**Heavy-bag safety stitch sewing head**

**Who and why**
- Sack makers and repairers close jute and woven polypropylene bags. Two passes cost time, and a single row of stitches bursts.
- They need a belt-driven industrial head with two needles and four threads that trims no cloth and sews the whole safety seam in one pass.

**What it must do**
- Sew ISO 4915 stitch types 502 and 401 together, with the needle rows 5 mm apart.
- Sew seams up to 8 mm thick, with 14 mm clear under the raised foot.
- Stitch length adjustable from 7 to 11 mm.
- Upper and lower plies end within 5 mm of each other over a 500 mm seam.
- Run all day at 1,200 stitches a minute, with 150 N on the needles as they pierce.
- Foot pressure adjustable by hand from 80 to 130 N; each thread's tension set by hand.
- Lower threads reached without tools.
- Hands kept off the belt and moving parts.

**Limits**
- Work surface at most 150 mm above the table.
- Footprint 500 x 300 mm, covers shut.
- Mass at most 45 kg.

**What it fits**
- Flat table with a belt slot; 550 W clutch motor, up to 1,400 rpm at the head.
- 10 mm V-belt; 150 mm working diameter at the head.
- Bag needles: 4.3 mm blade, 5 mm shank.
- Treadle chain from below.

**Environment**
- Fibre dust, long shifts, oiling once a shift. Used oil stays off the table.

**Business**
- 300 a year. Mid-priced: cost matters, downtime matters more.
- We are a sewing machine maker with machining, sheet-metal, heat-treatment and assembly shops, and suppliers of castings, forgings, mouldings, springs, gears and standard parts.

# The design

**What the seam and the motor ask**

Two needles must meet two loopers on every turn, and a third thread path has to go round the cloth edge. I set the loopers to pass their needles at 0.25 mm, so frame stiffness and separate adjustment of each looper matter more than low weight.

The motor gives 550 W / 147 rad/s = 3.75 Nm at 1,400 rpm. I allow about twice that while the needles pierce: 8 Nm. On a 25 mm crank throw this is 8,000 / 25 = 320 N at mid-stroke. Through a lever with arms of 88 and 98 mm, about 290 N reaches the needle bar, against the 150 N needed.

**One shaft, under the work surface**

A shaft in the arm would drive the needle bar in fewer pieces. But five of the six eccentric motions are wanted at or below the cloth, so it would need a second shaft and a timed drive between the two. I put one 15 mm crankshaft below the cloth, 86 mm above the table. The largest eccentrics, with their straps, sweep 11 + 25.5 = 36.5 mm from its axis. They reach 122.5 mm, under a cloth plate whose underside is at 124 mm and top at 130 mm.

The depth goes to the linkages: the cross looper's shaft stands 79 mm in front of the crankshaft and the feed rocker's shaft lies 68 mm behind it.

**Getting the stroke up to the needles**

A 188 mm rod runs up the column to a rocking lever. Crank and lever turn in planes at right angles, so plain pins would bind; the rod has a ball joint at each end. The lever moves the needle bar about 55 mm through a short link.

A one-piece crank needs a forging die for 300 a year, and a ball ground between webs 18 mm apart. I press it together from two shafts, two webs and a hardened ball pin, then true it. I estimate that the seats hold 79 Nm; this is to be proved. A 6202 ball bearing sits beside the pulley and takes the belt pull.

**Catching four threads**

Two loopers swing on one shaft, driven by an eccentric of 11 mm throw on a 32 mm rocker. At their 76 mm radius they travel about 2 x 11 x 76 / 32 = 52 mm. Each has its own lever, which slides and turns on the shaft before it is clamped, so gap and timing are set one looper at a time.

A spreader carries the overedge thread round the cloth edge, and a cross looper holds the chainstitch thread open for the left needle. The overedge looper passes in front of its needle, which lets the spreader's shaft lie level. The price is that this needle is threaded from behind.

**Keeping two plies level**

With feed from below only, the foot drags on the top ply. Needle feed would cure that, but the whole needle bar frame would have to swing up to 11 mm and still meet loopers set to 0.25 mm. I use a second toothed dog above the cloth.

The lower feed has an eccentric of 2.5 mm throw and a 62 mm rocker. Its link sits in a slot, 24 to 52 mm from the rocker's axis, so the stitch is 2 x 2.5 x 62 / 24 = 12.9 mm down to 6.0 mm. A second eccentric lifts the dog. Both point the same way, but one is taken off sideways and the other vertically, so the motions are a quarter turn apart. The upper feed has its own slot, which covers about the same range. While the needles are down, the upper dog stands 11.2 mm above the throat plate and clears an 8 mm seam.

**Pressing and lifting**

Foot and upper dog each have a 10 mm bar, 18 mm apart. Coil springs would need an adjuster on each bar. Leaf springs lie along the arm instead, and one hand screw bends them all. The lifter's chain arm is 130 mm and its nose arm 66 mm, which about halves the pull on the treadle.

**Materials and processes at 300 a year**

- **Bed and arm:** grey iron, sand-cast round cores. Together they carry 21 bronze bushes, and a welded frame would need a boss built on for nearly every one. The castings ask for 1.5 degrees of draft and 2 mm of stock on joint faces. The arm's main walls are 6 mm. Coring keeps the mass down.
- **Bushes:** cemented with 0.04 mm of slip on a setting mandrel, so they keep their bore size and line.
- **Levers:** mostly C45, cut from plate with holes made in a jig. Flat shapes need no dies. Eight timed levers have slit hubs drawn shut by a screw. I estimate that an M4 holds 14 Nm against 9 Nm at the worst hub. The two looper levers have only an M3, whose grip is still to be worked out.
- **Eccentrics and pivots:** 16MnCr5, case-hardened and ground, with their threads left soft. Cone-point screws in spots of the shaft fix each eccentric's phase.
- **Links and straps:** phosphor bronze, running on the hardened pins and eccentrics.
- **Loopers and spreader:** 2.5 mm O1 plate, hardened and polished where thread runs.
- **Face cover and finger guard:** bent sheet steel. The belt guard on the table is glued up from plywood boards.

Needles, bearing, key, standard screws and pins, felt and drip oiler are bought.

**Threading, oil and dust**

The left and front part of the work surface is a hinged cover. Lifting a sprung knob frees it to swing 93 degrees. A shut-off drip oiler feeds wicks to the needle rod and the upper dog's lift lever; other bearings are oiled by can. Nothing is sealed, so the base is a rimmed tray that catches the used oil that drips inside its rim.

**Order of assembly**

1. Cement the bushes in; build the looper and feed linkages into the bed.
2. Feed in the crankshaft and seat the eccentrics' screws; add the loopers and the lower dog.
3. Screw on the arm, centre the needle bar, then ream and dowel.
4. Fit the needle drive, upper feed, plates, springs and bars, with the needles.
5. Add the thread guides, face cover and upper dog; time loopers and dogs.
6. Bolt the tray to the table, screw the head down from above, and fit hinged cover, edge guide, oiler, handwheel and belt guard.

**Check against the brief**

The covers for fork, upper feed and crankshaft that are asked for below aren't in the model that follows. They hold up its release.

- Stitch types 502 and 401: to be tested. The thread pick-ups of spreader and cross looper are marginal and need tuning at the sew-off.
- Needle rows: met, 5.0 mm.
- Seam of 8 mm: met; spreader and upper dog both allow about 11 mm.
- Clear under the raised foot: met, with the handwheel stopped about 20 degrees before the needles' top. The sole lifts 19 mm, and the upper dog hangs lower and leaves about 16 mm. The needles must be up, because the lowered needle holder meets the sole after 14 mm; but at their very top the spreader reaches over the edge and leaves only about 11 mm. Those 20 degrees earlier its tip, at 34.5 mm radius, points 47 degrees above level. The cloth edge lies 16.7 mm to the right of the spreader's axis, so the tip is 34.5 x cos 47° - 16.7 = 6.8 mm outside it, and the needle points are still 20 mm above the plate. At this place a groove in the handwheel's rim stands under a notch at the top of the belt guard.
- Stitch length: met, 6 to 12.9 mm.
- Level plies: to be tested. The sole is rigid and won't tilt over a step; if the plies part there, it must be hinged to its shank.
- 1,200 a minute all day: to be tested.
- 150 N at the needles: to be tested. At mid-stroke 8 Nm gives about 290 N, but the motor's rated 3.75 Nm alone gives only 135 N, so it rests on the clutch motor's peak.
- Foot pressure: estimated 68 to 155 N; to be tested.
- Thread tension by hand: met, four knurled nuts.
- Lower threads without tools: met; the hinged cover to the left and in front of them opens by its sprung knob.
- Hands kept off: missed. Under and behind the arm, the fork and the upper feed's rod and levers move in the open, and beside them a hand can reach the turning crankshaft through the cloth plate's opening, which is up to 57 mm wide. They need covers, whose slots have to be worked out from the swing of these parts, with room for the oil can. The belt itself is closed in. A guard only 42 mm high would leave it open where it runs onto the pulley, so the guard arches over the pulley and both runs. It leaves 88 - 85 = 3 mm round the handwheel's rim, of which only the upper part is free, and lifts off for a new belt. The face cover's viewing holes are 4 mm, too small for a fingertip; 10 mm holes would let one through to the moving take-up eyelet close behind. The finger guard could turn on one screw, so it has two.
- Work surface: met, 130 mm.
- Footprint: met, 449 x 258 mm with the belt guard.
- Mass: not shown. About 41 kg is only 4 kg under the limit of 45 kg, and the missing covers come on top. Their mass has to be added up, and the first head weighed.
- Table, motor, belt, needles and chain: met; the pulley's working diameter is 150 mm. The chain needs a hole of its own in the table, behind the tray.
- Oiling once a shift, and dust: to be tested.
- Used oil off the table: missed at the right end, caught at the left. The lower feed's left end stands 80 mm to the left of the needle bar. A tray that ended 14 mm to the left of the bar would miss it by about 65 mm. This one reaches 94 mm, still under the hinged cover, and the inside of its 6 mm rim lies at 88 mm, 8 mm beyond the feed. At the right the rim's inside lies at 252 mm, but the crankshaft's open ball bearing reaches 273 mm, so oil that creeps through it drips 21 mm outside. That bearing must become a sealed one.
- Cost: not costed; this must be done before release.
- Downtime: not shown. The times to change a needle, a looper and the belt have to be taken on the first head.

design.py (build123d, millimetres) builds the pieces and their assembly, and ends with product, the parts list, where each made piece names the folder of its shop programs. Its other words: bodies: what moves as one, the first standing still; joins: how the copies of a body hold; joints: a tree, each at 0 in the pose drawn; stops: copies that meet at the end of a range; loops: pins that close a linkage; followers: pushed along until they touch; springs: their two ends; cables: drawn only; order: each copy with the way it comes from, and how far; show: about six seconds of the product at work; stands: false if it is held, hung or bolted down; mounted: what a wall, door or bench holds; yearly: how many are made in a year; spec: the ratings, loads, sizes and flows of such a product; tolerances: datums, sizes and fits that matter, by piece. Part 1 of 5:

FILE: design.py
"""Two-needle, four-thread safety stitch machine for heavy bags, drawn with the needles at the bottom of their stroke."""

from collections import namedtuple
from functools import cache
from math import asin, atan2, cos, degrees, hypot, radians, sin, tan

from build123d import *


X, Y, Z = Vector(1, 0, 0), Vector(0, 1, 0), Vector(0, 0, 1)
PITCH = {2: 0.4, 3: 0.5, 4: 0.7, 5: 0.8, 6: 1, 8: 1.25, 10: 1, 16: 1}
DRAFT, STOCK = 1.5, 2  # sand castings
RUN, PRESS = 0.04, 0.05  # off and onto a shaft's diameter
OIL_D, BUSH_OIL, SPOT_D = 3, 7, 3.6  # oil holes, their distance from a bush's ends, and the cone seat of a spot screw
SLOT_W = 1.2  # for a screwdriver
CRANK_D, SHAFT_D, BAR_D, PIVOT_D, BUSH_L = 15, 12, 10, 8, 24
LINK, SHOULDER = 8, 8.4  # thickness of links, and the pivot screw's shoulder that they run on
BALL_D, BALL_OUT, CAP_SCREWS, CAP_W, CAP_H = 12, 12, 8.5, 24, 9  # ball joints
FLAT_DEPTH, FLAT_L = 1, 8  # a shaft's flat for a set screw
CLAMP_AT, CLAMP_END, CLAMP_W, CLAMP_SLIT = 11.5, 17, 16, 1.2  # a clamp hub's screw and lug from the shaft's axis, and the widths of lug and slit
# The levers that are timed on their shafts are clamped: the way that each one's lug points, and the side of its screw's head
CLAMPS = {"Rocker": (180, -1), "Long rocker": (180, 1), "Looper lever": (0, 1), "Upright lever": (210, 1), "Stitch lever": (180, -1), "Feed rocker": (150, -1)}

# Frame
BED_Z, RAIL_Z, PLATE_Z, PLATE_T, THROAT_T = 28, 42, 130, 6, 3
JOINT_SLOPE = 11
JOINT = Plane(Pos(210, 0, 133) * Rot(0, -JOINT_SLOPE, 0))  # between bed and arm
ARM_FRONT, ARM_PARTING, ARM_BACK, FACE_X, ARM_TOP, HEAD_TOP, HEAD_BOTTOM = -32, 11, 54, -20, 320, 378, 226
ARM_SCREWS, FLANGE_T = [(-50, -18), (-50, 48), (36, 66)], 13  # on the joint face
ARM_DOWELS, DOWEL_D, DOWEL_L = [(-52, 2), (18, 66)], 6, 24
BED_SCREWS, BED_SCREW_SINK = [(21, 110), (221, 110), (133, -42)], 6
PLATE_SCREWS, THROAT_SCREWS, GUIDE_SCREWS = [(-43, 24), (-20, -77), (137, -22), (40, 112)], [(-14, -58), (-14, 57)], [(50, -58), (62, -58)]
HINGE, HINGE_Z, HINGE_HEAD, HINGE_DEPTH, LOCK, LOCK_Z, LOCK_LIFT = (-62, 124), 84, 42, 24, (138, -62), 44, 6
SUPPORT, SUPPORT_T, SUPPORT_SCREWS = (-62, -32, -83, -55), 10, [(-43, -76), (-43, -62)]  # the ledge under the hinged cover
COVER_SCREWS = [(46, 370), (-17, 236), (-6, 236)]  # y, z on the head's left face; the lower two also hold the finger guard

# Crankshaft and needle drive
CRANK_Y, CRANK_Z, HOUSING_D = 22, 86, 80
CRANK_X, THROW, CRANK_BALL, WEB_GAP, WEB_T = 200, 25, 20, 18, 10
BEARING_X, WHEEL_X, WHEEL_D, PULLEY_D = 262, 278, 170, 150
LEVER_AT, LEVER_T, CRANK_PHASE = Vector(112, -3, 272), 12, 172
LEVER_TAIL, LEVER_NOSE, LIFT_PIN, NEEDLE_ROD, NEEDLE_LINK, BAR_PIN = 88, (-98, 14), -15, 188, 22, 14
NEEDLES, NEEDLE_D, NEEDLE_TIP, HOLDER_Z, SEAM = [(-2.5, -14.9), (2.5, 2)], 4.3, 97, 148, 15
HOLDER_H, HOLDER_SOCKET, NEEDLE_BAR_L, HOLDER_EYE = 21, 10, 215, (-7.8, 9)  # the eye's x, and its height in the holder
GUARD_Z, GUARD_T, GUARD_GAP, NEEDLE_GUARD_SCREWS = 105, 4, 0.1, [(-13, -34), (-13, -44)]  # the needle guard

# Loopers
BIG_THROW, BIG_D, ECCENTRIC_W, STRAP, DOUBLE_JOINT, BLADE_T, BLADE_W = 11, 42, 16, 44, 72, 2.5, 5
ROCKERS = {"Rocker": 32, "Long rocker": 42}
PASS = NEEDLE_D / 2 + 0.25 + BLADE_T / 2  # from a needle's axis to the middle of a blade that passes it
# The overedge looper passes in front of its needle, which is threaded from behind, so that the spreader's shaft can lie level
LOOPER_SKEW, LOOPER_Z, LOOPER_AHEAD, LOOPER_R, LOOPER_T, LOOPER_SCREWS = 6, 42, 12, 76, 7, [(-33, 14), (-42.5, 18)]
LOOPER_PLAN = Pos(*NEEDLES[1]) * Rot(0, 0, -LOOPER_SKEW) * Pos(LOOPER_AHEAD, -PASS - (BLADE_T + LOOPER_T) / 2)  # its Y is the looper shaft
# The spreader clears a seam 11 thick
SPREADER_ROCKER_AT, SPREADER_AT, SPREADER_R, SPREADER_SET, SPACER_T = Vector(101, CRANK_Y, 41), Vector(-4.2, 74, 111), 37, 15, 6
UPRIGHT, UPRIGHT_SET, SPREADER_LEVER, SPREADER_LINK = 74, 125, 21, 64
CROSS_AT, CROSS_R, CROSS_SET, FORK_X, FORK_STUD = Vector(27, -57, 110), 46.2, 123, 97.5, (119, -26, -5)

# Feeds and presser
FEED_THROW, FEED_D, LIFT_THROW, LIFT_D = 2.5, 28, 1.5, 24
FEED_AT, FEED_ROCKER, FEED_LINK, FEED_FORK = Vector(-31.4, 90, 50), 62, 68, (-68, -26)
STITCH_X, STITCH_SET, STITCH_SLOT, DOG_SCREWS = -63.8, 31, (24, 52), (22, 37)
UPPER_Y, UPPER_Z, UPPER_ROD, UPPER_ROD_X, DRIVE_ARM, UPPER_ROCKER = 66, 218, 130, 119, 35, 48
FEED_LEVER_AT, FEED_KNEE, UPPER_LINK, UPPER_DOG_SCREWS = Vector(-27, 24, 251), (-9, -76), 51, [(-33, -97.5), (-24.5, -97.5)]
PRESSER_Y, FOOT_BAR_X, FEED_BAR_X, FOOT_LIFT, SOLE_T, SOLE_SCREWS = 24, -8, 10, 19, 4, (9, 17)
LIFT_LEVER_AT, LIFT_NOSE, LIFT_BLOCK_Z, LIFT_BLOCK_T, FOOT_COLLAR_Z = Vector(61, PRESSER_Y, 285), (-38, -16, 3.5), 271, 12, 303.8
LIFTER_AT, LIFTER_PEG, LIFTER_ANCHOR, LIFTER_STOP = Vector(60, 60.2, 268), (28, 30), (44, 298), (38, 255)
T_SCREW_X, REST_X, LEAF_BEND, LEAF_RISE, FEED_LEAF_T, FOOT_LEAF_T = 137, 192, (134, 302), 5, 2, 2

# The eccentrics on the crankshaft: piece, x, phase from straight down, and the side on which their screws lie
TIMING = [("Feed eccentric", -67.8, 0, X), ("Lift eccentric", -27, 0, -X), ("Looper eccentric", 45, 180, -X), ("Looper eccentric", 63, -64, X),
          ("Looper eccentric", FORK_X + 2.3, 8, X), ("Feed eccentric", UPPER_ROD_X - 3, 90, -X)]

# Thread handling: x, z on the arm's front
TENSIONS = [(132, 295), (178, 295), (216, 276), (225, 242)]
TUBES = [(202, 307, 51), (238, 275, 70), (248, 240, 55)]  # with each tube's slope; the last is steep enough for the belt guard to lift past it
THREAD_PINS = [(143, 306), (189, 306), (227, 264), (235, 229), (113, 306)]
WIRE_GUIDE = (224, 186)
EYELETS = [(152, ARM_FRONT, 306), (163, -33.8, 115), (33, -33, 74)]  # x, y, z
ROLLER_POST, ROLLER_Z, TAKE_UP, OILER = (80, -42), 317, (9, -42), (226, 4, 322)
DISC_Z, DISC_T, TENSION_FITTED = 13, 1, 26


# ---------------------------------------------------------------- tools of the drawing board

Hole = namedtuple("Hole", "kind d at out depth sink takes")
HOLES, SCREW_ENDS = {}, {}  # a piece's holes with what goes into them, and its outside threads (d, tip, end)


def drill(d, at, out, depth, *takes, sink=0):
    return Hole("drill", d, Vector(at), out, depth, sink, takes)


def spot(d, at, out, depth):
    return Hole("spot", d, Vector(at), out, depth, 0, ())


def ream(d, at, out, depth, *takes):
    return Hole("ream", d, Vector(at), out, depth, 0, takes)


def tap(d, at, out, depth, *takes):
    return Hole("tap", d, Vector(at), out, depth, 0, takes)


def grub(centre, out, outer, shaft, d=5, flat=0):
    """A tapped hole from a hub's skin into its bore, with a set screw that bears on the shaft, or on a flat of that depth."""
    wall = outer - (shaft - RUN) / 2
    return tap(d, Vector(centre) + out * outer, out, wall + 1, ("Set screw", 6 - wall - flat) if d == 5 else ("Small set screw", 4 - wall))


def spot_screw(centre, out, outer, shaft):
    """A tapped hole whose cone-point screw sits in a spot of the shaft."""
    wall = outer - (shaft - RUN) / 2
    return tap(5, Vector(centre) + out * outer, out, wall + 1, ("Spot screw", 8.5 - SPOT_D / 2 - wall))


def shaft_spot(centre, out, shaft):
    return drill(1.5, Vector(centre) + out * ((shaft - RUN) / 2 + 0.1), out, 1.7, sink=SPOT_D + 0.2)


def oil(centre, out, outer, d):
    """A countersunk oil hole from a hub's skin into its bore."""
    return drill(OIL_D, Vector(centre) + out * outer, out, outer - d / 2 + 0.5, sink=OIL_D + 1.5)


def through(d, x, y, thickness=LINK, *takes, kind=ream):
    return kind(d, (x, y, thickness / 2), Z, thickness, *takes)


def grubs(centre, first, second, outer, shaft):
    """Two set screws at right angles."""
    return [grub(centre, out, outer, shaft) for out in (first, second)]


def flat_grubs(centre, angle, outer, shaft, second=90):
    """For a hub that carries torque: a set screw on the shaft's flat, and one across it that takes up the play."""
    return [grub(centre, Vector(polar(1, angle + off)), outer, shaft, flat=flat) for off, flat in ((0, FLAT_DEPTH), (second, 0))]


def clamp_holes(piece, d=4):
    """The screw passes one jaw of a clamp hub, and draws the other."""
    angle, side = CLAMPS[piece]
    middle, out, jaw = Vector(polar(CLAMP_AT, angle)), Vector(polar(1, angle + 90 * side)), CLAMP_W / 2
    clearance, screw = {3: (3.4, "Small clamp screw"), 4: (4.5, "Clamp screw")}[d]
    return [drill(clearance, middle + out * jaw, out, jaw, (screw, 0)), tap(d, middle - out * jaw, -out, jaw)]


def seat(at, out):
    return Plane(at, z_dir=out).location


def aim(at, toward, normal):
    """The place of a flat piece: its origin, the point that its X axis looks at, and its Z axis."""
    way = (Vector(toward) - Vector(at)).normalized()
    return Plane(at, x_dir=way, z_dir=normal - way * way.dot(normal)).location


def point(place, *at):
    return (place * Pos(*at)).position


def polar(r, angle):
    return r * cos(radians(angle)), r * sin(radians(angle))


def swing(place, tip, target, length, low=-40, high=40):
    """The place of a lever, turned about its own Z until its tip lies a link's length from the target."""
    def short(angle):
        return (point(place * Rot(0, 0, angle), *tip) - target).length < length
    for _ in range(40):
        middle = (low + high) / 2
        low, high = (middle, high) if short(middle) == short(low) else (low, middle)
    return place * Rot(0, 0, low)


def spun(*profile):
    return Solid.revolve(Plane.XZ * outline(*profile), 360, Axis.Z)


def turn(*profile):
    """Revolves (radius, z) corners about Z."""
    add(spun(*profile))


def thread(d, tip, shoulder):
    """The corners of a screw end, from its tip to the relief groove at its shoulder."""
    way, pitch = (1 if shoulder > tip else -1), PITCH[d]
    groove, root = shoulder - way * 1.5 * pitch, d / 2 - 0.75 * pitch
    return [(root, tip), (d / 2, tip + way * 0.75 * pitch), (d / 2, groove), (root, groove), (root, shoulder)]


def bore(piece):
    """Cuts a piece's holes as drill, reamer and tap leave them."""
    tools = []
    for h in HOLES[piece]:
        r = h.d / 2
        core, past = {"drill": (r, 0), "spot": (0, 0), "ream": (r - 0.1, 1), "tap": (r - PITCH.get(h.d, 0) / 2, 2 * PITCH.get(h.d, 0))}[h.kind]
        mouth = [(h.sink / 2, 1), (h.sink / 2, 0), (r, r - h.sink / 2)] if h.sink else [(r, 1)]
        full = h.depth + (0.5 if h.kind == "ream" else 0)
        pilot = [(core, -full), (core, -h.depth - past)] if past else []
        tools.append(seat(h.at, h.out) * Rot(0, 0, 30) * spun((0, 1), *mouth, (r, -full), *pilot, (0, -h.depth - past - 0.6 * core)))
    add(tools, mode=Mode.SUBTRACT)


def eyes(*circles):
    """A lever's outline: circles (x, y, radius), each joined to the next by tangents."""
    for (x0, y0, r0), (x1, y1, r1) in zip(circles, circles[1:]):
        way, spread = degrees(atan2(y1 - y0, x1 - x0)), 90 - degrees(asin((r0 - r1) / hypot(x1 - x0, y1 - y0)))
        ends = [(x0, y0, r0, -1), (x1, y1, r1, -1), (x1, y1, r1, 1), (x0, y0, r0, 1)]
        Polygon(*[Vector(x, y) + Vector(polar(r, way + side * spread)) for x, y, r, side in ends], align=None)
    for x, y, r in circles:
        with Locations((x, y)):
            Circle(r)


def outline(*corners):
    """A face from corners (x, y), or (x, y, radius) where they are rounded."""
    with BuildSketch() as sketch:
        Polygon(*[c[:2] for c in corners], align=None)
        for x, y, radius in [c for c in corners if len(c) == 3]:
            fillet(sketch.vertices().sort_by_distance((x, y))[0], radius)
    face = sketch.face()
    return face if face.normal_at().Z > 0 else -face


def oblong(x0, x1, y0, y1, radius=0):
    return outline(*[(x, y, radius) if radius else (x, y) for x, y in ((x0, y0), (x1, y0), (x1, y1), (x0, y1))])


def disc(x, y, radius):
    return Pos(x, y) * Face(Wire.make_circle(radius))


def slot(start, end, width, mode=Mode.SUBTRACT):
    SlotCenterPoint((Vector(start) + Vector(end)) / 2, end, width, mode=mode)


def clamp_lug(piece):
    """Adds a clamp hub's lug to a lever's outline, and slits it."""
    with Locations(Rot(0, 0, CLAMPS[piece][0])):
        add(oblong(0, CLAMP_END, -CLAMP_W / 2, CLAMP_W / 2, 1.5))
        add(oblong(0, CLAMP_END, -CLAMP_SLIT / 2, CLAMP_SLIT / 2), mode=Mode.SUBTRACT)


def prism(face, start, end, taper=0, edge=0, plane=Plane.XY):
    """A face drawn from one height over a plane to another, with draft, and with its far edge rounded."""
    with BuildPart() as part:
        extrude(plane.offset(start) * face, abs(end - start), plane.z_dir * (1 if end > start else -1), taper=taper)
        if edge:
            fillet(part.faces().sort_by(Axis(plane.origin, plane.z_dir))[-1 if end > start else 0].edges(), edge)
    return part.solid()


def pillow(face, front, back, edge=0):
    """A body of the arm: an outline in x, z, drawn from the parting to its front and to its back."""
    halves = [prism(face, -ARM_PARTING, -y, DRAFT, edge, Plane.XZ) for y in (front, back) if y != ARM_PARTING]
    return halves[0].fuse(*halves[1:]) if halves[1:] else halves[0]


Bend = namedtuple("Bend", "t angle radius")


def allowance(bend):
    return radians(abs(bend.angle)) * (bend.radius + (0.38 if bend.radius <= bend.t else 0.43 if bend.radius <= 3 * bend.t else 0.5) * bend.t)


def fold(blank, bend):
    """Folds a blank whose bend starts at X = 0; a positive angle folds up."""
    width, sheet = allowance(bend), prism(blank, 0, bend.t)
    axis = Axis((0, 0, bend.t + bend.radius if bend.angle > 0 else -bend.radius), -Y * (1 if bend.angle > 0 else -1))
    add(sheet.split(Plane.YZ, Keep.BOTTOM))
    for strip in sheet.intersect(Plane.YZ.offset(width / 4)).faces():
        add(Solid.revolve(Pos(-width / 4, 0) * strip, abs(bend.angle), axis))
    for flange in Compound(sheet.split(Plane.YZ.offset(width), Keep.TOP).solids()).solids():
        add((Pos(-width, 0) * flange).rotate(axis, abs(bend.angle)))


def wire(d, moves):
    """Wire from the origin along Z, bending toward X: a length, ("turn", angle) or ("bend", angle, radius) a move."""
    at, heading, toward, path = Vector(), Z, X, []
    for move in moves:
        if not isinstance(move, tuple):
            path.append(Edge.make_line(at, at + heading * move))
        elif move[0] == "turn":
            toward = toward.rotate(Axis((0, 0, 0), heading), move[1])
        else:
            spin, centre = Axis((0, 0, 0), heading.cross(toward)), at + toward * move[2]
            path.append(Edge.make_three_point_arc(*[centre - (toward * move[2]).rotate(spin, move[1] * k / 2) for k in range(3)]))
            heading, toward = heading.rotate(spin, move[1]), toward.rotate(spin, move[1])
        at = path[-1] @ 1
    sweep(disc(0, 0, d / 2), Wire(path))


def hex_outline(across_flats):
    return outline(*[polar(across_flats / 3 ** 0.5, a) for a in range(0, 360, 60)])


def driver_slot(top, depth):
    with Locations((0, 0, top)):
        Box(30, SLOT_W, 2 * depth, mode=Mode.SUBTRACT)


# ---------------------------------------------------------------- castings

PADS = [*[(x, y) for x in (13, 231) for y in (-62, 110)], BED_SCREWS[2]]
TRAY_PARTING = 16
# The tray is bolted to the table first; the head is then set on it and screwed down from above
HOLES["Base plate"] = [*[tap(6, (x, y, BED_Z), Z, 14, ("Bed screw", RAIL_Z - BED_SCREW_SINK - BED_Z)) for x, y in BED_SCREWS],
                       *[drill(6.6, (x, y, BED_Z), Z, BED_Z, sink=13.4) for x in (4, 240) for y in (-62, 110)]]  # table bolts


def base_casting():
    with BuildPart() as part:
        tray = oblong(-94, 258, -81, 129, 16)  # reaches under the lower feed's left end
        add(prism(tray, TRAY_PARTING, 23.5, 3, 2))
        add(prism(tray, TRAY_PARTING, 10.5, 3, 5))
        add(prism(oblong(-88, 252, -75, 123, 10), 24.5, TRAY_PARTING + 0.5, 5, 3), mode=Mode.SUBTRACT)
        for x, y in PADS:
            pad = oblong(x - 18, x + 18, y - 10, y + 10, 5)
            short = oblong(x - 18, x, y - 10, y + 10, 5)  # clears the cross looper's shaft
            add(prism(short if (x, y) == PADS[0] else pad, TRAY_PARTING, BED_Z + STOCK, 3))
            add(prism(pad, TRAY_PARTING, -STOCK, 3))
    return part.part


def make_base_plate():
    with BuildPart() as part:
        add(base_casting())
        split(bisect_by=Plane.XY)
        split(bisect_by=Plane.XY.offset(BED_Z), keep=Keep.BOTTOM)
        bore("Base plate")
    return part.part


def on_looper_shaft(along):
    return point(LOOPER_PLAN, 0, along, LOOPER_Z)


LOOPER_WAY = LOOPER_PLAN.y_axis.direction
BED_POSTS = {PLATE_Z - PLATE_T: [oblong(-59, -35, 7, 39, 6), oblong(127.5, 152, -31, -13, 6), *[disc(x, y, 9.5) for x, y in PLATE_SCREWS[1::2]]],
             GUARD_Z: [oblong(-23, -3, -53, -25, 6)], HINGE_Z: [disc(*HINGE, 12)]}
STRIKER, RAMP = oblong(112, 149, -78, -52, 4), Plane((LOCK[0], LOCK[1] - 5.5, LOCK_Z), z_dir=(0, -sin(radians(30)), cos(radians(30))))  # the cover rests here, and its bolt rides up the ramp
LOOPER_BUSHES = (-48, 40.5)  # their front ends, along the shaft
# A bush: its piece, its outer end, the way that this faces, the way that its oil hole opens, and how far from its axis the casting's skin lies there
BED_BUSHES = [("Crank bush", Vector(-59.6, CRANK_Y, CRANK_Z), -X, Z, PLATE_Z - PLATE_T - CRANK_Z), ("Crank bush", Vector(153, CRANK_Y, CRANK_Z), -X, Z, 37.5),
              ("Shaft bush", on_looper_shaft(LOOPER_BUSHES[0] + BUSH_L), LOOPER_WAY, Z, 12), ("Shaft bush", on_looper_shaft(LOOPER_BUSHES[1]), -LOOPER_WAY, Z, 12),
              *[("Shaft bush", Vector(SPREADER_ROCKER_AT.X, y, SPREADER_ROCKER_AT.Z), out, Z, 12) for y, out in ((-8.1, -Y), (52.1, Y))],
              *[("Shaft bush", Vector(x, FEED_AT.Y, FEED_AT.Z), out, Z, 12) for x, out in ((-59.6, -X), (14, X))],
              ("Shaft bush", Vector(CROSS_AT.X, CROSS_AT.Y, 103.9), Z, -Y, 13.2), ("Shaft bush", Vector(CROSS_AT.X, CROSS_AT.Y, BED_Z - 0.2), -Z, -Y, 0),
              ("Bar bush", SPREADER_AT - Y * (LINK / 2 + 0.1), Y, -X, 11.2)]
BUSHES = {"Crank bush": (CRANK_D, CRANK_D + 5), "Shaft bush": (SHAFT_D, SHAFT_D + 4), "Bar bush": (BAR_D, BAR_D + 4)}  # bore and seat


def oil_ways(bushes):
    """A bush with no way of its own stands upright, and takes the oil that runs down its shaft."""
    return [oil(end - out * BUSH_OIL, up, skin, BUSHES[piece][1]) for piece, end, out, up, skin in bushes if skin]


STYLE_PLATE = Plane((221, -36 + 47 * tan(radians(DRAFT)), 73), x_dir=X, z_dir=(0, -1, tan(radians(DRAFT)))).location

HOLES["Bed"] = [
    ream(CRANK_D + 5, (-59, CRANK_Y, CRANK_Z), -X, 236),
    ream(SHAFT_D + 4, on_looper_shaft(-64.8), -LOOPER_WAY, 133, ("Plug", 0)),
    ream(SHAFT_D + 4, (SPREADER_ROCKER_AT.X, -70.8, SPREADER_ROCKER_AT.Z), -Y, 130, ("Plug", 0)),
    ream(SHAFT_D + 4, (-59, FEED_AT.Y, FEED_AT.Z), -X, 73),
    ream(SHAFT_D + 4, (CROSS_AT.X, CROSS_AT.Y, 101), Z, 74),
    ream(BAR_D + 4, (SPREADER_AT.X, 68.5, SPREADER_AT.Z), Y, 21),
    *[tap(8, point(JOINT.location, x, y), JOINT.z_dir, 15, ("Arm screw", FLANGE_T - 5)) for x, y in ARM_SCREWS],
    *[ream(DOWEL_D, point(JOINT.location, x, y), JOINT.z_dir, DOWEL_L - FLANGE_T + 1, ("Dowel", FLANGE_T - DOWEL_L)) for x, y in ARM_DOWELS],
    *[spot(11, (x, y, RAIL_Z), Z, BED_SCREW_SINK) for x, y in BED_SCREWS], *[drill(6.6, (x, y, BED_Z), -Z, RAIL_Z - BED_Z - BED_SCREW_SINK) for x, y in BED_SCREWS],
    *[tap(4, (x, y, GUARD_Z), Z, 10, ("Guard screw", GUARD_T)) for x, y in NEEDLE_GUARD_SCREWS], *oil_ways(BED_BUSHES),
    *[tap(5, (x, y, PLATE_Z - PLATE_T), Z, 12, ("Plate screw", PLATE_T)) for x, y in PLATE_SCREWS],
    ream(SHAFT_D, (*HINGE, HINGE_Z), Z, HINGE_DEPTH + 1, ("Hinge pin", HINGE_HEAD)), grub((*HINGE, HINGE_Z - 10), Y, 10.8, SHAFT_D),
    drill(8.5, (*LOCK, LOCK_Z), Z, LOCK_Z - BED_Z),
    tap(8, (254, 80.5, CRANK_Z), Y, 20, ("Housing set screw", -8.52)),
    tap(8, (254, -34, 108), -Y, 13, ("Housing set screw", -0.5)),  # a plug screw
    tap(5, EYELETS[1], -Y, 9.5, ("Eyelet nut", 0)), tap(5, EYELETS[2], Z, 9.5, ("Eyelet nut", 0)),
    *[tap(2, point(STYLE_PLATE, x, 0), STYLE_PLATE.z_axis.direction, 3.5, ("Style plate screw", 0.8)) for x in (-22, 22)]]

def bed_casting():
    foot = BED_Z - STOCK
    with BuildPart() as part:
        add(prism(oblong(146, 271, -36, 82, 12), foot, 160, DRAFT))  # pedestal
        split(bisect_by=JOINT.offset(STOCK), keep=Keep.BOTTOM)
        add(prism(outline((-58, 123, 8), (-58, 4, 12), (-26, -14, 12), (-26, -70, 8), (267, -70, 8), (267, 123, 8)), foot, RAIL_Z, DRAFT, 2))  # rails
        for window in (outline((-12, -44, 6), (124, -44, 8), (124, 40, 8), (-33, 40, 6), (-33, 8, 6), (-12, -4, 6)), oblong(-37.2, 124, 60, 102, 5)):
            add(prism(window, RAIL_Z + 1, foot - 1, DRAFT), mode=Mode.SUBTRACT)
        add(prism(oblong(196, 239, -43, -25, 3), foot, 48, DRAFT, 2))  # number pad
        add(prism(STRIKER, foot, LOCK_Z + STOCK, DRAFT).split(RAMP, Keep.BOTTOM))
        for face, top in [(LOOPER_PLAN * oblong(-19, 19, -65, -26, 5), 54), (LOOPER_PLAN * oblong(-15, 13, 43, 66, 5), 54),  # bearing posts
                          (oblong(-17.5, 10, 48.5, 70.5, 6), 122), (oblong(86.5, 115.5, -71, 13, 5), 53), (oblong(88.5, 113.5, 31, 58, 5), 53),
                          (oblong(-76, -44, 108, 131, 6), 50), (oblong(25, 41, -50, -25, 4), EYELETS[2][2]),
                          (oblong(-58.5, -37.5, 77, 104, 5), 62), (oblong(-9, 13, 77, 106, 5), 62), (disc(CROSS_AT.X, CROSS_AT.Y, 15), 101)]:
            add(prism(face, foot, top, DRAFT, 2))
        for top, faces in BED_POSTS.items():
            for face in faces:
                add(prism(face, foot, top + STOCK, DRAFT))
    return part.part


def bed_core():
    with BuildPart() as part:
        add(prism(oblong(176, 242, -27, 71, 8), 5, 175))
        add(prism(oblong(-60, 60, 55, 90), -6, 60, plane=JOINT), mode=Mode.SUBTRACT)  # leaves a roof behind the arm, clear of the crank shell
    return part.part


def make_bed():
    with BuildPart() as part:
        add(bed_casting())
        add(bed_core(), mode=Mode.SUBTRACT)
        split(bisect_by=Plane.XY.offset(BED_Z))
        add(prism(oblong(-66, 70, -40, 84), 0, 10, plane=JOINT), mode=Mode.SUBTRACT)
        for top, faces in BED_POSTS.items():
            for face in faces:
                add(prism(face, top, top + 5), mode=Mode.SUBTRACT)
        add(prism(oblong(116, 150, -78, -51), LOCK_Z, LOCK_Z + 5), mode=Mode.SUBTRACT)
        add(prism(disc(CRANK_Y, CRANK_Z, HOUSING_D / 2), 235, 280, plane=Plane.YZ), mode=Mode.SUBTRACT)
        bore("Bed")
    return part.part


def on_front(x, z, out=0):
    return Vector(x, ARM_FRONT - out, z)


REST_Z = LEAF_BEND[1] - 66 * tan(radians(LEAF_RISE))
UPPER_LUG_X, HEAD_OIL = 173, (14, 336)
CHIN = Plane((0, ARM_FRONT, 269), x_dir=X, z_dir=(0, -1, -tan(radians(11))))  # left of the take-up lug, the head's front slopes back from the needle threads
ARM_BUSHES = [("Shaft bush", Vector(LEVER_AT.X, -42.5, LEVER_AT.Z), -Y, Z, 16.3), ("Shaft bush", Vector(LEVER_AT.X, ARM_BACK + 0.5 - BUSH_L, LEVER_AT.Z), -Y, Z, 13.7),
              ("Shaft bush", Vector(-20.9, UPPER_Y, UPPER_Z), -X, Y, 14), ("Shaft bush", Vector(UPPER_LUG_X, UPPER_Y, UPPER_Z), -X, Z, 12.6),
              ("Bar bush", Vector(0, 0, HEAD_TOP - 8), Z, Y, 0), ("Bar bush", Vector(0, 0, HEAD_BOTTOM - 1), -Z, Y, 0),  # oiled down the bar guard
              *[("Bar bush", Vector(x, PRESSER_Y, z), out, Y, skin) for x in (FOOT_BAR_X, FEED_BAR_X) for z, out, skin in ((HEAD_TOP - 4, Z, 30.5), (190, -Z, 0))]]
HOLES["Arm"] = [
    *oil_ways(ARM_BUSHES), drill(4, on_front(*HEAD_OIL, 0.5), -Y, 7),  # for the needle link
    drill(7, point(JOINT.location, -51, CRANK_Y), -JOINT.z_dir, FLANGE_T),  # over the oil way of the inner crank bush
    *[ream(DOWEL_D, point(JOINT.location, x, y), -JOINT.z_dir, FLANGE_T) for x, y in ARM_DOWELS],  # reamed with the bed once the needles are centred
    ream(BAR_D + 4, (0, 0, HEAD_TOP), Z, 153), tap(16, (0, 0, HEAD_TOP), Z, 6),
    *[ream(BAR_D + 4, (x, PRESSER_Y, HEAD_TOP), Z, 34) for x in (FOOT_BAR_X, FEED_BAR_X)],
    *[ream(BAR_D + 4, (x, PRESSER_Y, 190), -Z, 44) for x in (FOOT_BAR_X, FEED_BAR_X)],
    ream(SHAFT_D + 4, (LEVER_AT.X, -42, LEVER_AT.Z), -Y, 97),
    ream(SHAFT_D + 4, (FACE_X, UPPER_Y, UPPER_Z), -X, UPPER_LUG_X + BUSH_L + 1 - FACE_X),
    ream(16, on_front(LIFT_LEVER_AT.X, LIFT_LEVER_AT.Z), -Y, 7, ("Plug", 0)),
    tap(6, LIFT_LEVER_AT + Y * SHOULDER / 2, -Y, 10, ("Pivot screw", 0)),
    tap(6, LIFTER_AT - Y * SHOULDER / 2, Y, 10, ("Pivot screw", 0)),
    tap(6, (REST_X, PRESSER_Y, REST_Z), Z, 12, ("Pivot screw", 0)),
    tap(6, (T_SCREW_X, PRESSER_Y, ARM_TOP), Z, 10),
    tap(10, OILER, Z, 9), drill(4, OILER, Z, 36),
    *[ream(4, (x, ARM_BACK, z), Y, 7, (pin, -6)) for (x, z), pin in ((LIFTER_ANCHOR, "Spring pin"), (LIFTER_STOP, "Lifter pin"))],
    *[drill(9, point(JOINT.location, x, y), -JOINT.z_dir, FLANGE_T) for x, y in ARM_SCREWS],
    *[spot(14, point(JOINT.location, x, y, FLANGE_T), JOINT.z_dir, 5) for x, y in ARM_SCREWS],
    tap(4, (FACE_X, *COVER_SCREWS[0]), -X, 9, ("Cover screw", 1.5)), *[tap(4, (FACE_X, *at), -X, 9, ("Cover screw", 3)) for at in COVER_SCREWS[1:]],
    tap(8, (FACE_X, UPPER_Y, 242), -X, 14.5, ("Lug screw", 0)),
    *[tap(6, on_front(x, z), -Y, 9, ("Tension post", 0)) for x, z in TENSIONS], *[tap(6, on_front(x, z, 1), -Y, 9, ("Jam nut", 0)) for x, z, _ in TUBES],
    *[ream(3, on_front(x, z), -Y, 7, ("Thread pin", -6)) for x, z in THREAD_PINS],
    tap(5, EYELETS[0], -Y, 9, ("Eyelet nut", 0)), tap(4, on_front(*WIRE_GUIDE), -Y, 8, ("Cover screw", 2.5)),
    drill(7, (*ROLLER_POST, 303), Z, 16), grub((*ROLLER_POST, 295), -Y, 9, 7),
    drill(6, (*TAKE_UP, 240), Z, 13), grub((*TAKE_UP, 233), -Y, 9, 6)]


def arm_casting():
    with BuildPart() as part:
        add(pillow(outline((-5, 228), (26, 228, 20), (52, 250, 50), (172, 250, 38), (172, 90), (271, 90), (256, 250, 200), (229, 318, 45), (38, 318, 22), (20, 360), (-5, 360)), ARM_FRONT, ARM_BACK, 13))
        add(pillow(outline((-32, HEAD_BOTTOM), (24, HEAD_BOTTOM, 8), (35, 322, 30), (18, HEAD_TOP, 12), (-32, HEAD_TOP)), ARM_FRONT - 0.5, ARM_BACK + 0.5, 6))  # head
        add(pillow(outline((20, 305), (98, 305), (98, 330, 8), (58, 330, 30), (20, 339)), -2, 44, 6))  # tunnel over the leaf springs
        add(pillow(oblong(96, 209, 300, ARM_TOP + STOCK + 1), -25, 45))  # seat of the arm cover
        add(pillow(oblong(OILER[0] - 11, OILER[0] + 11, 285, OILER[2], 4), OILER[1] - 11, 26, 3))
        add(pillow(oblong(-30, 21, 190, 235, 6), ARM_PARTING, 38, 4))  # boss of the presser bars
        add(pillow(oblong(-30, 1, 203, 253, 6), ARM_PARTING, UPPER_Y + 14, 4))  # lugs of the upper feed shaft
        add(pillow(oblong(UPPER_LUG_X - 1, UPPER_LUG_X + 33, 204, 232, 6), ARM_PARTING, UPPER_Y + 14, 4))
        add(pillow(disc(LEVER_AT.X, LEVER_AT.Z, 17.5), -42, ARM_PARTING, 2))
        add(pillow(disc(LIFTER_AT.X, LIFTER_AT.Z, 11), ARM_PARTING, LIFTER_AT.Y - SHOULDER / 2, 1))
        add(prism(oblong(-40, TAKE_UP[0] - 11, -55, 10), 0, 12, -3, plane=CHIN), mode=Mode.SUBTRACT)
        for x, z, _ in TUBES:
            add(pillow(disc(x, z, 8), ARM_FRONT - 1, ARM_PARTING))
        for x, z0, z1 in ((ROLLER_POST[0], 287, 303), (TAKE_UP[0], 227, 240)):  # lugs of the thread guides
            add(pillow(oblong(x - 10, x + 10, z0, z1, 3), -51, ARM_PARTING, 1))
        for x0, x1, front, back in ((-61, -20, ARM_FRONT - 0.5, 62), (-30, 20, ARM_PARTING, 61.5), (8, 48, ARM_PARTING, 78)):  # flange
            corners = [point(JOINT.location, x, 0, z) for x, z in ((x0, -9), (x1, -9), (x1, FLANGE_T), (x0, FLANGE_T))]
            add(pillow(outline(*[(p.X, p.Z) for p in corners]), front, back, 2))
        under = [(p.X, p.Z) for p in (point(JOINT.location, x, 0, -STOCK - 1.5) for x in (-80, 80))]
        add(pillow(outline(*under, (290, 400), (FACE_X - STOCK - 1.5, 400), (FACE_X - STOCK - 1.5, 170)), -60, 90), mode=Mode.INTERSECT)
    return part.part


def arm_core():
    """The room inside, with its prints at the face, the top and the foot."""
    with BuildPart() as part:
        add(pillow(outline((-50, 233), (22, 233, 14), (49, 256, 50), (178, 256, 44), (178, 95), (254, 95), (254, 170), (249, 250, 200), (224, 312, 40), (34, 312, 8), (23, 346, 8), (-50, 346)), ARM_FRONT + 6, ARM_BACK - 6, 7))
        add(pillow(outline((15, 300), (108, 300), (91, 324, 5), (57, 324, 30), (15, 334)), 5, 38, 3))
        for x0, x1 in ((106, T_SCREW_X - 8), (T_SCREW_X + 8, 203)):
            add(pillow(oblong(x0, x1, 300, 345), -20, 40.5, 4))
        add(pillow(oblong(-50, -4.5, 269, 338, 3), ARM_FRONT - 4, ARM_PARTING))  # notch for the take-up eyelet
        add(pillow(oblong(-50, 0, 262, LIFT_BLOCK_Z + LIFT_BLOCK_T / 2 + FOOT_LIFT + 2.5, 3), ARM_PARTING, ARM_BACK + 4))  # notch for the lift block
        add(prism(oblong(-22.2, 13, 220, 247, 4), 27, -10, DRAFT, 2, Plane.XZ), mode=Mode.SUBTRACT)  # boss of the needle bar
        add(prism(oblong(-60, 4, -55, 0), -5.5, 5, plane=CHIN), mode=Mode.SUBTRACT)  # wall behind the chin
        add(prism(disc(LEVER_AT.X, LEVER_AT.Z, 14), 27, 19, DRAFT, 1, Plane.XZ), mode=Mode.SUBTRACT)
        add(prism(disc(LEVER_AT.X, LEVER_AT.Z, 14), -49, -31, DRAFT, 1, Plane.XZ), mode=Mode.SUBTRACT)
        add(prism(disc(LIFT_LEVER_AT.X, LIFT_LEVER_AT.Z, 9), -49, -PRESSER_Y - SHOULDER / 2, DRAFT, 1, Plane.XZ), mode=Mode.SUBTRACT)
        add(prism(oblong(REST_X - 9, REST_X + 11, REST_Z - 12, REST_Z, 2), -49, -13, 0, 1, Plane.XZ), mode=Mode.SUBTRACT)  # rest of the leaf springs
    return part.part


def make_arm():
    with BuildPart() as part:
        add(arm_casting())
        add(arm_core(), mode=Mode.SUBTRACT)
        split(bisect_by=JOINT)
        split(bisect_by=Plane.YZ.offset(FACE_X))
        add(prism(oblong(98.5, 210, -28, 48), ARM_TOP, ARM_TOP + 10), mode=Mode.SUBTRACT)
        bore("Arm")
    return part.part


ARM_COVER_T = 11
HOLES["Arm cover"] = [drill(6.6, (T_SCREW_X, PRESSER_Y, ARM_COVER_T), Z, ARM_COVER_T),
                      drill(4, (LEVER_AT.X, ARM_BUSHES[1][1].Y + BUSH_OIL, 0), -Z, 9)]  # over the oil way of the rear lever bush


def arm_cover_casting():
    with BuildPart() as part:
        add(prism(outline((100, -25, 7), (209, -25, 12), (209, 45, 12), (100, 45, 7)), -STOCK, 7, 3, 4))
        add(prism(outline((106, -19, 8), (203, -19, 12), (203, 39, 12), (106, 39, 8)), 6, 9, 60))
        add(prism(disc(T_SCREW_X, PRESSER_Y, 11), 5, ARM_COVER_T + STOCK, 5))
    return part.part


def make_arm_cover():
    with BuildPart() as part:
        add(arm_cover_casting())
        split(bisect_by=Plane.XY)
        split(bisect_by=Plane.XY.offset(ARM_COVER_T), keep=Keep.BOTTOM)
        bore("Arm cover")
    return part.part


PLATE_EDGE = [(-50.5, 135), (-50.5, -84, 8), (20, -84, 30), (70, -66, 30), (115, -36, 20), (146, -36)]  # where the hinged cover meets the cloth plate
COVER_TOP, COVER_PARTING, COVER_GAP, COVER_PLAY, KNOB_Z, LOCK_ROOF = PLATE_Z - 0.2, PLATE_Z - 5.2, 0.4, 0.1, 53, 121
COVER_PAD = oblong(-66, -53, *SUPPORT[2:], 3)  # lies on the plate support
HOLES["Hinged cover"] = [ream(SHAFT_D, (*HINGE, COVER_TOP), Z, COVER_TOP - HINGE_Z), spot(16, (*HINGE, COVER_TOP), Z, 4),
                         drill(8, (*LOCK, LOCK_Z + COVER_PLAY), -Z, LOCK_ROOF - LOCK_Z - COVER_PLAY), drill(11, (LOCK[0] + 8.5, LOCK[1], KNOB_Z + LOCK_LIFT / 2), X, 7)]


def cover_gap(offset):
    return Face(outline((-50.5, 150), *PLATE_EDGE[1:], (146, 150)).outer_wire().offset_2d(offset))


def hinged_cover_casting():
    with BuildPart() as part:
        rim = outline((-115, 135, 10), (-115, -122, 10), (137, -122, 8), (137, 135, 8))
        add(prism(rim, COVER_PARTING, COVER_TOP, 2, 4))
        add(prism(rim, COVER_PARTING, 120, 2, 2))
        add(prism(oblong(-88, 137, -122, 104, 8), COVER_PARTING, 58, 1.1))  # apron
        add(prism(oblong(-82.5, 130, -115, 150, 4), 57, COVER_PARTING, 1.1), mode=Mode.SUBTRACT)
        add(prism(oblong(100, 150, LOCK[1], 150), 57, COVER_PARTING, 1.1), mode=Mode.SUBTRACT)
        add(prism(outline((-70, 57), (-56, 86), (-14, 61), (64, 58.5), (105, 72), (105, 57)), -95, -75, plane=Plane.YZ), mode=Mode.SUBTRACT)
        add(prism(cover_gap(COVER_GAP - STOCK), COVER_PARTING - 0.1, PLATE_Z, -2), mode=Mode.SUBTRACT)
        add(prism(COVER_PAD, COVER_PARTING, PLATE_Z - PLATE_T - STOCK, 3))
        add(prism(outline((-86.5, 103), (-83, 97), (HINGE[0] + 2, HINGE[1] - 4), (HINGE[0] - 3, HINGE[1] + 2)), COVER_PARTING, 92, DRAFT))  # rib from the apron to the hinge
        add(prism(outline((HINGE[0], 136), (HINGE[0] + 1, 134.5), (-51, HINGE[1] + 1), (-49, HINGE[1] + 1), (-49, 136)), 119, PLATE_Z), mode=Mode.SUBTRACT)
        add(prism(disc(*HINGE, 11), COVER_PARTING, COVER_TOP, 2))
        add(prism(disc(*HINGE, 11), COVER_PARTING, HINGE_Z - STOCK, DRAFT))
        add(prism(disc(*LOCK, 10), COVER_PARTING, COVER_TOP, 2, 3))
        add(prism(disc(*LOCK, 10), COVER_PARTING, LOCK_Z - STOCK, 1.1))
    return part.part


def make_hinged_cover():
    with BuildPart() as part:
        add(hinged_cover_casting())
        split(bisect_by=Plane.XY.offset(LOCK_Z + COVER_PLAY))
        add(prism(disc(*HINGE, 11), HINGE_Z + COVER_PLAY, HINGE_Z - 5), mode=Mode.SUBTRACT)
        add(prism(COVER_PAD, PLATE_Z - PLATE_T + COVER_PLAY, PLATE_Z - PLATE_T - 5), mode=Mode.SUBTRACT)
        add(prism(cover_gap(COVER_GAP), COVER_PARTING - 1, PLATE_Z), mode=Mode.SUBTRACT)
        bore("Hinged cover")
    return part.part


WHEEL_HUB, KEY_W, KEY_TOP = (-5, 26), 5, 9.8  # the hub's ends along the wheel's axis; key DIN 6885 5 x 5
WHEEL_RIM, WHEEL_MARK = 19.5, CRANK_PHASE - 21  # the mark comes to the top, under the belt guard's notch, 20 degrees before the needles are highest


def handwheel_casting():
    with BuildPart() as part:
        with BuildSketch(Plane.XZ):
            add(outline((0, -8), (10, -8), (11, -2), (16, 4, 2), (18, 12, 4), (62, 12, 5), (66, -STOCK), (79.5, -STOCK), (80, 14),
                        (WHEEL_D / 2 - 0.1, 14.5, 4), (WHEEL_D / 2, WHEEL_RIM), (WHEEL_D / 2 - 0.7, 41, 11), (63, 41, 8), (60, 20, 5), (18, 20, 4), (16, 28), (0, 28)))
        revolve(axis=Axis.Z)
    return part.part


GROOVE = [(PULLEY_D / 2 + r, z) for r, z in ((3, 0), (3, 2), (-8, 5.8), (-8, 8.9), (3, 12.7), (3, 14))]  # for an SPZ belt: 38 degrees, 8.6 wide at the working diameter


def make_handwheel():
    with BuildPart() as part:
        add(handwheel_casting())
        add(spun((60, -5), (60, 0), *GROOVE, (90, 14), (90, -5)), mode=Mode.SUBTRACT)
        add(spun((0, -9), (12, -9), (12, WHEEL_HUB[0]), (CRANK_D / 2, WHEEL_HUB[0]), (CRANK_D / 2, WHEEL_HUB[1]), (17, WHEEL_HUB[1]), (17, 30), (0, 30)), mode=Mode.SUBTRACT)
        add(prism(oblong(0, KEY_TOP, -KEY_W / 2, KEY_W / 2), *WHEEL_HUB), mode=Mode.SUBTRACT)
        add(Rot(0, 0, WHEEL_MARK) * prism(oblong(WHEEL_D / 2 - 1.5, WHEEL_D / 2 + 1, -1, 1), WHEEL_RIM, 42), mode=Mode.SUBTRACT)
    return part.part


FORK_SLOT, FORK_T, FORK_W, FORK_END = (127, BIG_D + 0.06), 10, 63, 158  # the slot's start and width
FORK_BOSSES = [(-51, -17), (12, 33.3)]

GUIDE_PLATE, GUIDE_PLATE_SCREWS, FELT_D, FELT_L = (32, 8, 3), (-9, 9), 6, 14  # a hardened plate lines each flank, and a felt oils the eccentric
GUIDE_PLATE_X, FORK_FLANK = FORK_END - 1 - GUIDE_PLATE[0] / 2, FORK_SLOT[1] / 2 + GUIDE_PLATE[2]
HOLES["Fork"] = [ream(SHAFT_D, (0, 0, FORK_BOSSES[0][0]), -Z, 86), tap(6, FORK_STUD, -Z, FORK_T, ("Ball stud", 0), ("Jam nut", -FORK_T - 3.2)),
                 *[oil((0, 0, (start + end) / 2), -X, 10.5, SHAFT_D) for start, end in FORK_BOSSES],
                 drill(FELT_D, (FORK_SLOT[0] - FORK_SLOT[1] / 2, 0, 0), X, FELT_L - 2, ("Fork felt", 2 - FELT_L)),
                 *[drill(3.4, (GUIDE_PLATE_X + x, side * FORK_W / 2, 0), Y * side, FORK_W / 2 - FORK_FLANK, ("Guide plate screw", 0)) for side in (-1, 1) for x in GUIDE_PLATE_SCREWS]]
HOLES["Guide plate"] = [through(3, x, 0, GUIDE_PLATE[2], kind=tap) for x in GUIDE_PLATE_SCREWS]


def fork_gap(stock=0):
    with BuildSketch() as sketch:
        slot((FORK_SLOT[0], 0), (170, 0), FORK_SLOT[1] - 2 * stock, Mode.ADD)
        add(oblong(121.5 + stock, 190, stock - FORK_FLANK, FORK_FLANK - stock, 3.2))
    return sketch.face()


def make_fork(stock=0):
    with BuildPart() as part:
        with BuildSketch():
            add(outline((14, -7), (72, -7, 8), (80, -15, 12), (112, -FORK_W / 2, 20), (FORK_END, -FORK_W / 2, 3),
                        (FORK_END, FORK_W / 2, 3), (112, FORK_W / 2, 20), (80, 15, 12), (72, 7, 8), (14, 7)))
            add(fork_gap(stock), mode=Mode.SUBTRACT)
        extrude(amount=FORK_T / 2, both=True)
        add(prism(outline((0, -28), (19, -26, 8), (19, -5, 3), (30, -5), (30, 5), (19, 5, 3), (19, 21, 8), (0, 23), (0, 12), (11, 12, 2), (11, -17, 2), (0, -17)), -6, 6, plane=Plane.XZ))
        for start, end in FORK_BOSSES:
            add(prism(disc(0, 0, 10.5), start, end))
        if not stock:
            bore("Fork")
    return part.part


def make_guide_plate():
    return block("Guide plate", Rectangle(*GUIDE_PLATE[:2]).face(), GUIDE_PLATE[2])


# ---------------------------------------------------------------- plates, covers and guards

THROAT = (-36, 42, -70, 64, 8)
HOLES["Cloth plate"] = [*[drill(5.5, (x, y, PLATE_T), Z, PLATE_T, sink=11.2) for x, y in PLATE_SCREWS + SUPPORT_SCREWS],
                        *[tap(3, (x, y, PLATE_T - THROAT_T), Z, PLATE_T - THROAT_T, ("Blade screw", THROAT_T)) for x, y in THROAT_SCREWS],
                        *[tap(4, (x, y, PLATE_T), Z, PLATE_T, ("Guide screw", 2)) for x, y in GUIDE_SCREWS]]


def cloth_plate_blank():
    with BuildSketch() as sketch:
        add(outline(*PLATE_EDGE, (146, 104, 8), (75, 104, 15), (60, 135, 15)))
        add(oblong(-30, 37, -36, 51, 4), mode=Mode.SUBTRACT)
        add(outline((70, -90), (127, -90), (127, 74, 6), (84, 74, 6), (84, 32, 6), (70, 32, 6)), mode=Mode.SUBTRACT)  # the fork and the upper feed rod pass here
    return sketch.face()


def make_cloth_plate():
    with BuildPart() as part:
        extrude(cloth_plate_blank(), PLATE_T, Z)
        add(prism(oblong(*THROAT), PLATE_T - THROAT_T, PLATE_T), mode=Mode.SUBTRACT)
        bore("Cloth plate")
    return part.part


HOLES["Plate support"] = [through(5, x, y, SUPPORT_T, ("Plate screw", PLATE_T), kind=tap) for x, y in SUPPORT_SCREWS]
HOLES["Needle guard"] = [through(5, x, y, GUARD_T, kind=drill) for x, y in NEEDLE_GUARD_SCREWS]

def make_plate_support():
    return block("Plate support", oblong(*SUPPORT, 3), SUPPORT_T)


def make_needle_guard():
    """Its nose lies between the needles, under the loopers, and keeps each needle off its looper's point."""
    front, rear = NEEDLES[0][1] + NEEDLE_D / 2 + GUARD_GAP, NEEDLES[1][1] - NEEDLE_D / 2 - GUARD_GAP
    return block("Needle guard", outline((-19, -50, 3), (-7, -50, 3), (-7, -39, 6), (13, -26, 6), (13, rear, 3), (-1, rear, 1), (-4.5, front, 1), (4, front, 3.2), (4, -21, 3.2), (-19, -29, 3)), GUARD_T)


DOG_ROWS, DOG_SWEEP = [(-19, -13, -22, 40), (-7, 5, 22, 40)], (10.5, 6.5)  # room ahead of and behind the rows
CLOTH_EDGE = NEEDLES[0][0] + SEAM
HOLES["Throat plate"] = [drill(3.4, (x, y, THROAT_T), Z, THROAT_T, sink=6.7) for x, y in THROAT_SCREWS]


def throat_plate_blank():
    with BuildSketch() as sketch:
        add(Face(oblong(*THROAT).outer_wire().offset_2d(-0.2)))
        for x0, x1, y0, y1 in DOG_ROWS:
            add(oblong(x0 - 0.5, x1 + 0.5, y0 - DOG_SWEEP[0], y1 + DOG_SWEEP[1], 1), mode=Mode.SUBTRACT)
        slot(NEEDLES[0], (NEEDLES[0][0], NEEDLES[0][1] + 1), 6)
        slot(NEEDLES[0], (NEEDLES[0][0], -5), 3)  # lets the chain's threads run back
        slot(NEEDLES[1], (NEEDLES[1][0], 20), 6)
        add(outline((CLOTH_EDGE, -6, 2), (36, -6, 4), (36, 24, 4), (2, 24), (2, 12), (CLOTH_EDGE - 1.5, 12, 3), (CLOTH_EDGE, 2, 10)), mode=Mode.SUBTRACT)  # leaves the tapered stitch tongue
    return sketch.face()


def make_throat_plate():
    with BuildPart() as part:
        extrude(throat_plate_blank(), THROAT_T, Z)
        bore("Throat plate")
    return part.part


FACE_COVER, FINGER_GUARD, EDGE_GUIDE, SOLE = Bend(1.5, -90, 1.5), Bend(1.5, -90, 1.5), Bend(2, 90, 2), Bend(SOLE_T, 30, 8)
FACE_BEND_Y = -82


def face_cover_blank():
    """X runs forward from the bend, Y is the height."""
    bend = allowance(FACE_COVER)
    with BuildSketch() as sketch:
        add(outline((-136, 250, 3), (-119, 250), (-119, 270, 13), (-91, 270, 13), (-91, 255), (-85, 255, 3), (-85, 228, 8), (-56, 228, 8), (-56, 255, 3), (bend + 47, 255, 8),
                    (bend + 47, 333, 8), (-7, 333, 4), (-53, HEAD_TOP, 6), (-136, HEAD_TOP + 2, 8)))
        with Locations(*[(-34, z) for z in (272, 295, 318, 339)], *[(bend + 6, z) for z in (271, 295, 319)], (bend + 17, 283), (bend + 17, 307), (bend + 34, 295)):
            Circle(2, mode=Mode.SUBTRACT)  # too small for a fingertip
        with Locations((-86, 290)):  # oil hole
            Circle(2, mode=Mode.SUBTRACT)
        for y, z in COVER_SCREWS:
            slot((FACE_BEND_Y - y, z), (FACE_BEND_Y - y, z - (9 if z > 300 else 1)), 4.5)
    return sketch.face()


def make_face_cover():
    with BuildPart() as part:
        fold(face_cover_blank(), FACE_COVER)
    return part.part


def finger_guard_blank():
    bend = allowance(FINGER_GUARD)
    with BuildSketch() as sketch:
        add(outline((-30, 0, 5), (bend + 30, 0, 6), (bend + 30, 14, 6), (bend + 8, 30, 6), (bend + 8, 62, 2), (-6, 62, 2), (-9, 106, 7), (-35, 106, 7), (-35, 66, 10), (-30, 50, 20)))
        for x, y in ((-17, 70), (-27.4, 73.6)):  # their screws lie level once the guard is tilted
            slot((x, y), (x, y + 26), 4.5)
        slot((bend + 11, 9), (bend + 19, 9), 8)
        for y in (9, 22, 35):
            slot((-21, y), (-12, y), 8)
    return sketch.face()


def make_finger_guard():
    with BuildPart() as part:
        fold(finger_guard_blank(), FINGER_GUARD)
    return part.part


def edge_guide_blank():
    bend = allowance(EDGE_GUIDE)
    with BuildSketch() as sketch:
        add(outline((-56, -12, 3), (bend + 34, -12, 6), (bend + 46, -2, 8), (bend + 40, 23, 12), (-8, 23, 2), (-8, 12, 2), (-56, 12, 3)))
        slot((-27, 0), (-49, 0), 4.5)
    return sketch.face()


def make_edge_guide():
    with BuildPart() as part:
        fold(edge_guide_blank(), EDGE_GUIDE)
    return part.part


SOLE_BEND_Y = -30
HOLES["Foot sole"] = [drill(3.4, (SOLE_BEND_Y - PRESSER_Y - y, FOOT_BAR_X, 0), -Z, SOLE_T, sink=6.7) for y in SOLE_SCREWS]


def foot_sole_blank():
    """The needles' window is open toward the cloth's edge, where the overedge thread comes round; the spreader stays within it, however high the foot rides."""
    return outline((28, -12.4, 6), (28, 12, 6), (-23, 12, 3), (-23, 2.5, 2), (-10, 2.5, 3), (-10, -5.6, 3), (-19, -5.6, 5), (-25, -8, 5), (-43, -8, 3), (-43, 12, 4),
                   (-77, 12, 3), (-77, -32, 4), (-52, -32, 4), (-52, -12.4, 2))


def make_foot_sole():
    with BuildPart() as part:
        fold(foot_sole_blank(), SOLE)
        bore("Foot sole")
    return part.part


def style_plate_blank():
    with BuildSketch() as sketch:
        RectangleRounded(51, 36, 5)
        with Locations((-22, 0), (22, 0)):
            Circle(1.2, mode=Mode.SUBTRACT)
    return sketch.face()


def make_style_plate():
    with BuildPart() as part:
        extrude(style_plate_blank(), 0.8, Z)
    return part.part


def make_arm_plate():
    with BuildPart() as part:
        extrude(oblong(-30, 30, -6, 6, 1), 0.8, Z)
    return part.part


GUARD_H, GUARD_WALL, GUARD_SCREWS = 76, 16, [(312, -74), (312, 118)]  # it drops over the wheel and is screwed to the table, round the slot that takes the belt and the wheel's rim
GUARD_BOARDS = (272, 275, 300, 324, 334)  # the faces of its cheek, arch, sides and front, along the crankshaft
BELT_ROOM = PULLEY_D / 2 + 2 + 11  # 11 beyond the back of an SPZ belt, and 3 beyond the wheel's rim
HOLES["Belt guard"] = [drill(5.5, (x, y, GUARD_H), Z, GUARD_H, sink=10) for x, y in GUARD_SCREWS]


def arch(radius, foot=0):
    """A face in y, z: round over the crankshaft, with straight sides down to its foot."""
    start, end = CRANK_Y - radius, CRANK_Y + radius
    with BuildSketch() as sketch:
        with BuildLine():
            ThreePointArc((start, CRANK_Z), (CRANK_Y, CRANK_Z + radius), (end, CRANK_Z))
            Polyline((end, CRANK_Z), (end, foot), (start, foot), (start, CRANK_Z))
        make_face()
    return sketch.face()


def make_belt_guard():
    """Boards glued face to face: a cheek beside the bed, an arch over the pulley, and a low box round the wheel, whose upper rim stays free."""
    cheek, over, sides, front, end = GUARD_BOARDS
    outer = BELT_ROOM + GUARD_WALL
    with BuildPart() as part:
        add(prism(arch(outer), cheek, sides, plane=Plane.YZ))
        add(prism(outline((sides - 1, CRANK_Y - outer), (end, CRANK_Y - outer, 4), (end, CRANK_Y + outer, 4), (sides - 1, CRANK_Y + outer)), 0, GUARD_H))
        add(prism(arch(BELT_ROOM, -1), over, front, plane=Plane.YZ), mode=Mode.SUBTRACT)
        add(prism(arch(HOUSING_D / 2 + 2, -1), cheek - 1, over + 1, plane=Plane.YZ), mode=Mode.SUBTRACT)  # passes the bearing housing
        add(prism(oblong(CRANK_Y - 1, CRANK_Y + 1, CRANK_Z + BELT_ROOM - 1, CRANK_Z + outer + 1), sides - 2, sides + 1, plane=Plane.YZ), mode=Mode.SUBTRACT)  # notch for the wheel's mark
        bore("Belt guard")
    return part.part


# ---------------------------------------------------------------- shafts, bushes and screws of the maker's own

for name, (inner, outer) in BUSHES.items():
    HOLES[name] = [drill(OIL_D, (outer / 2, 0, -BUSH_OIL), X, (outer - inner) / 2 + 0.5)]
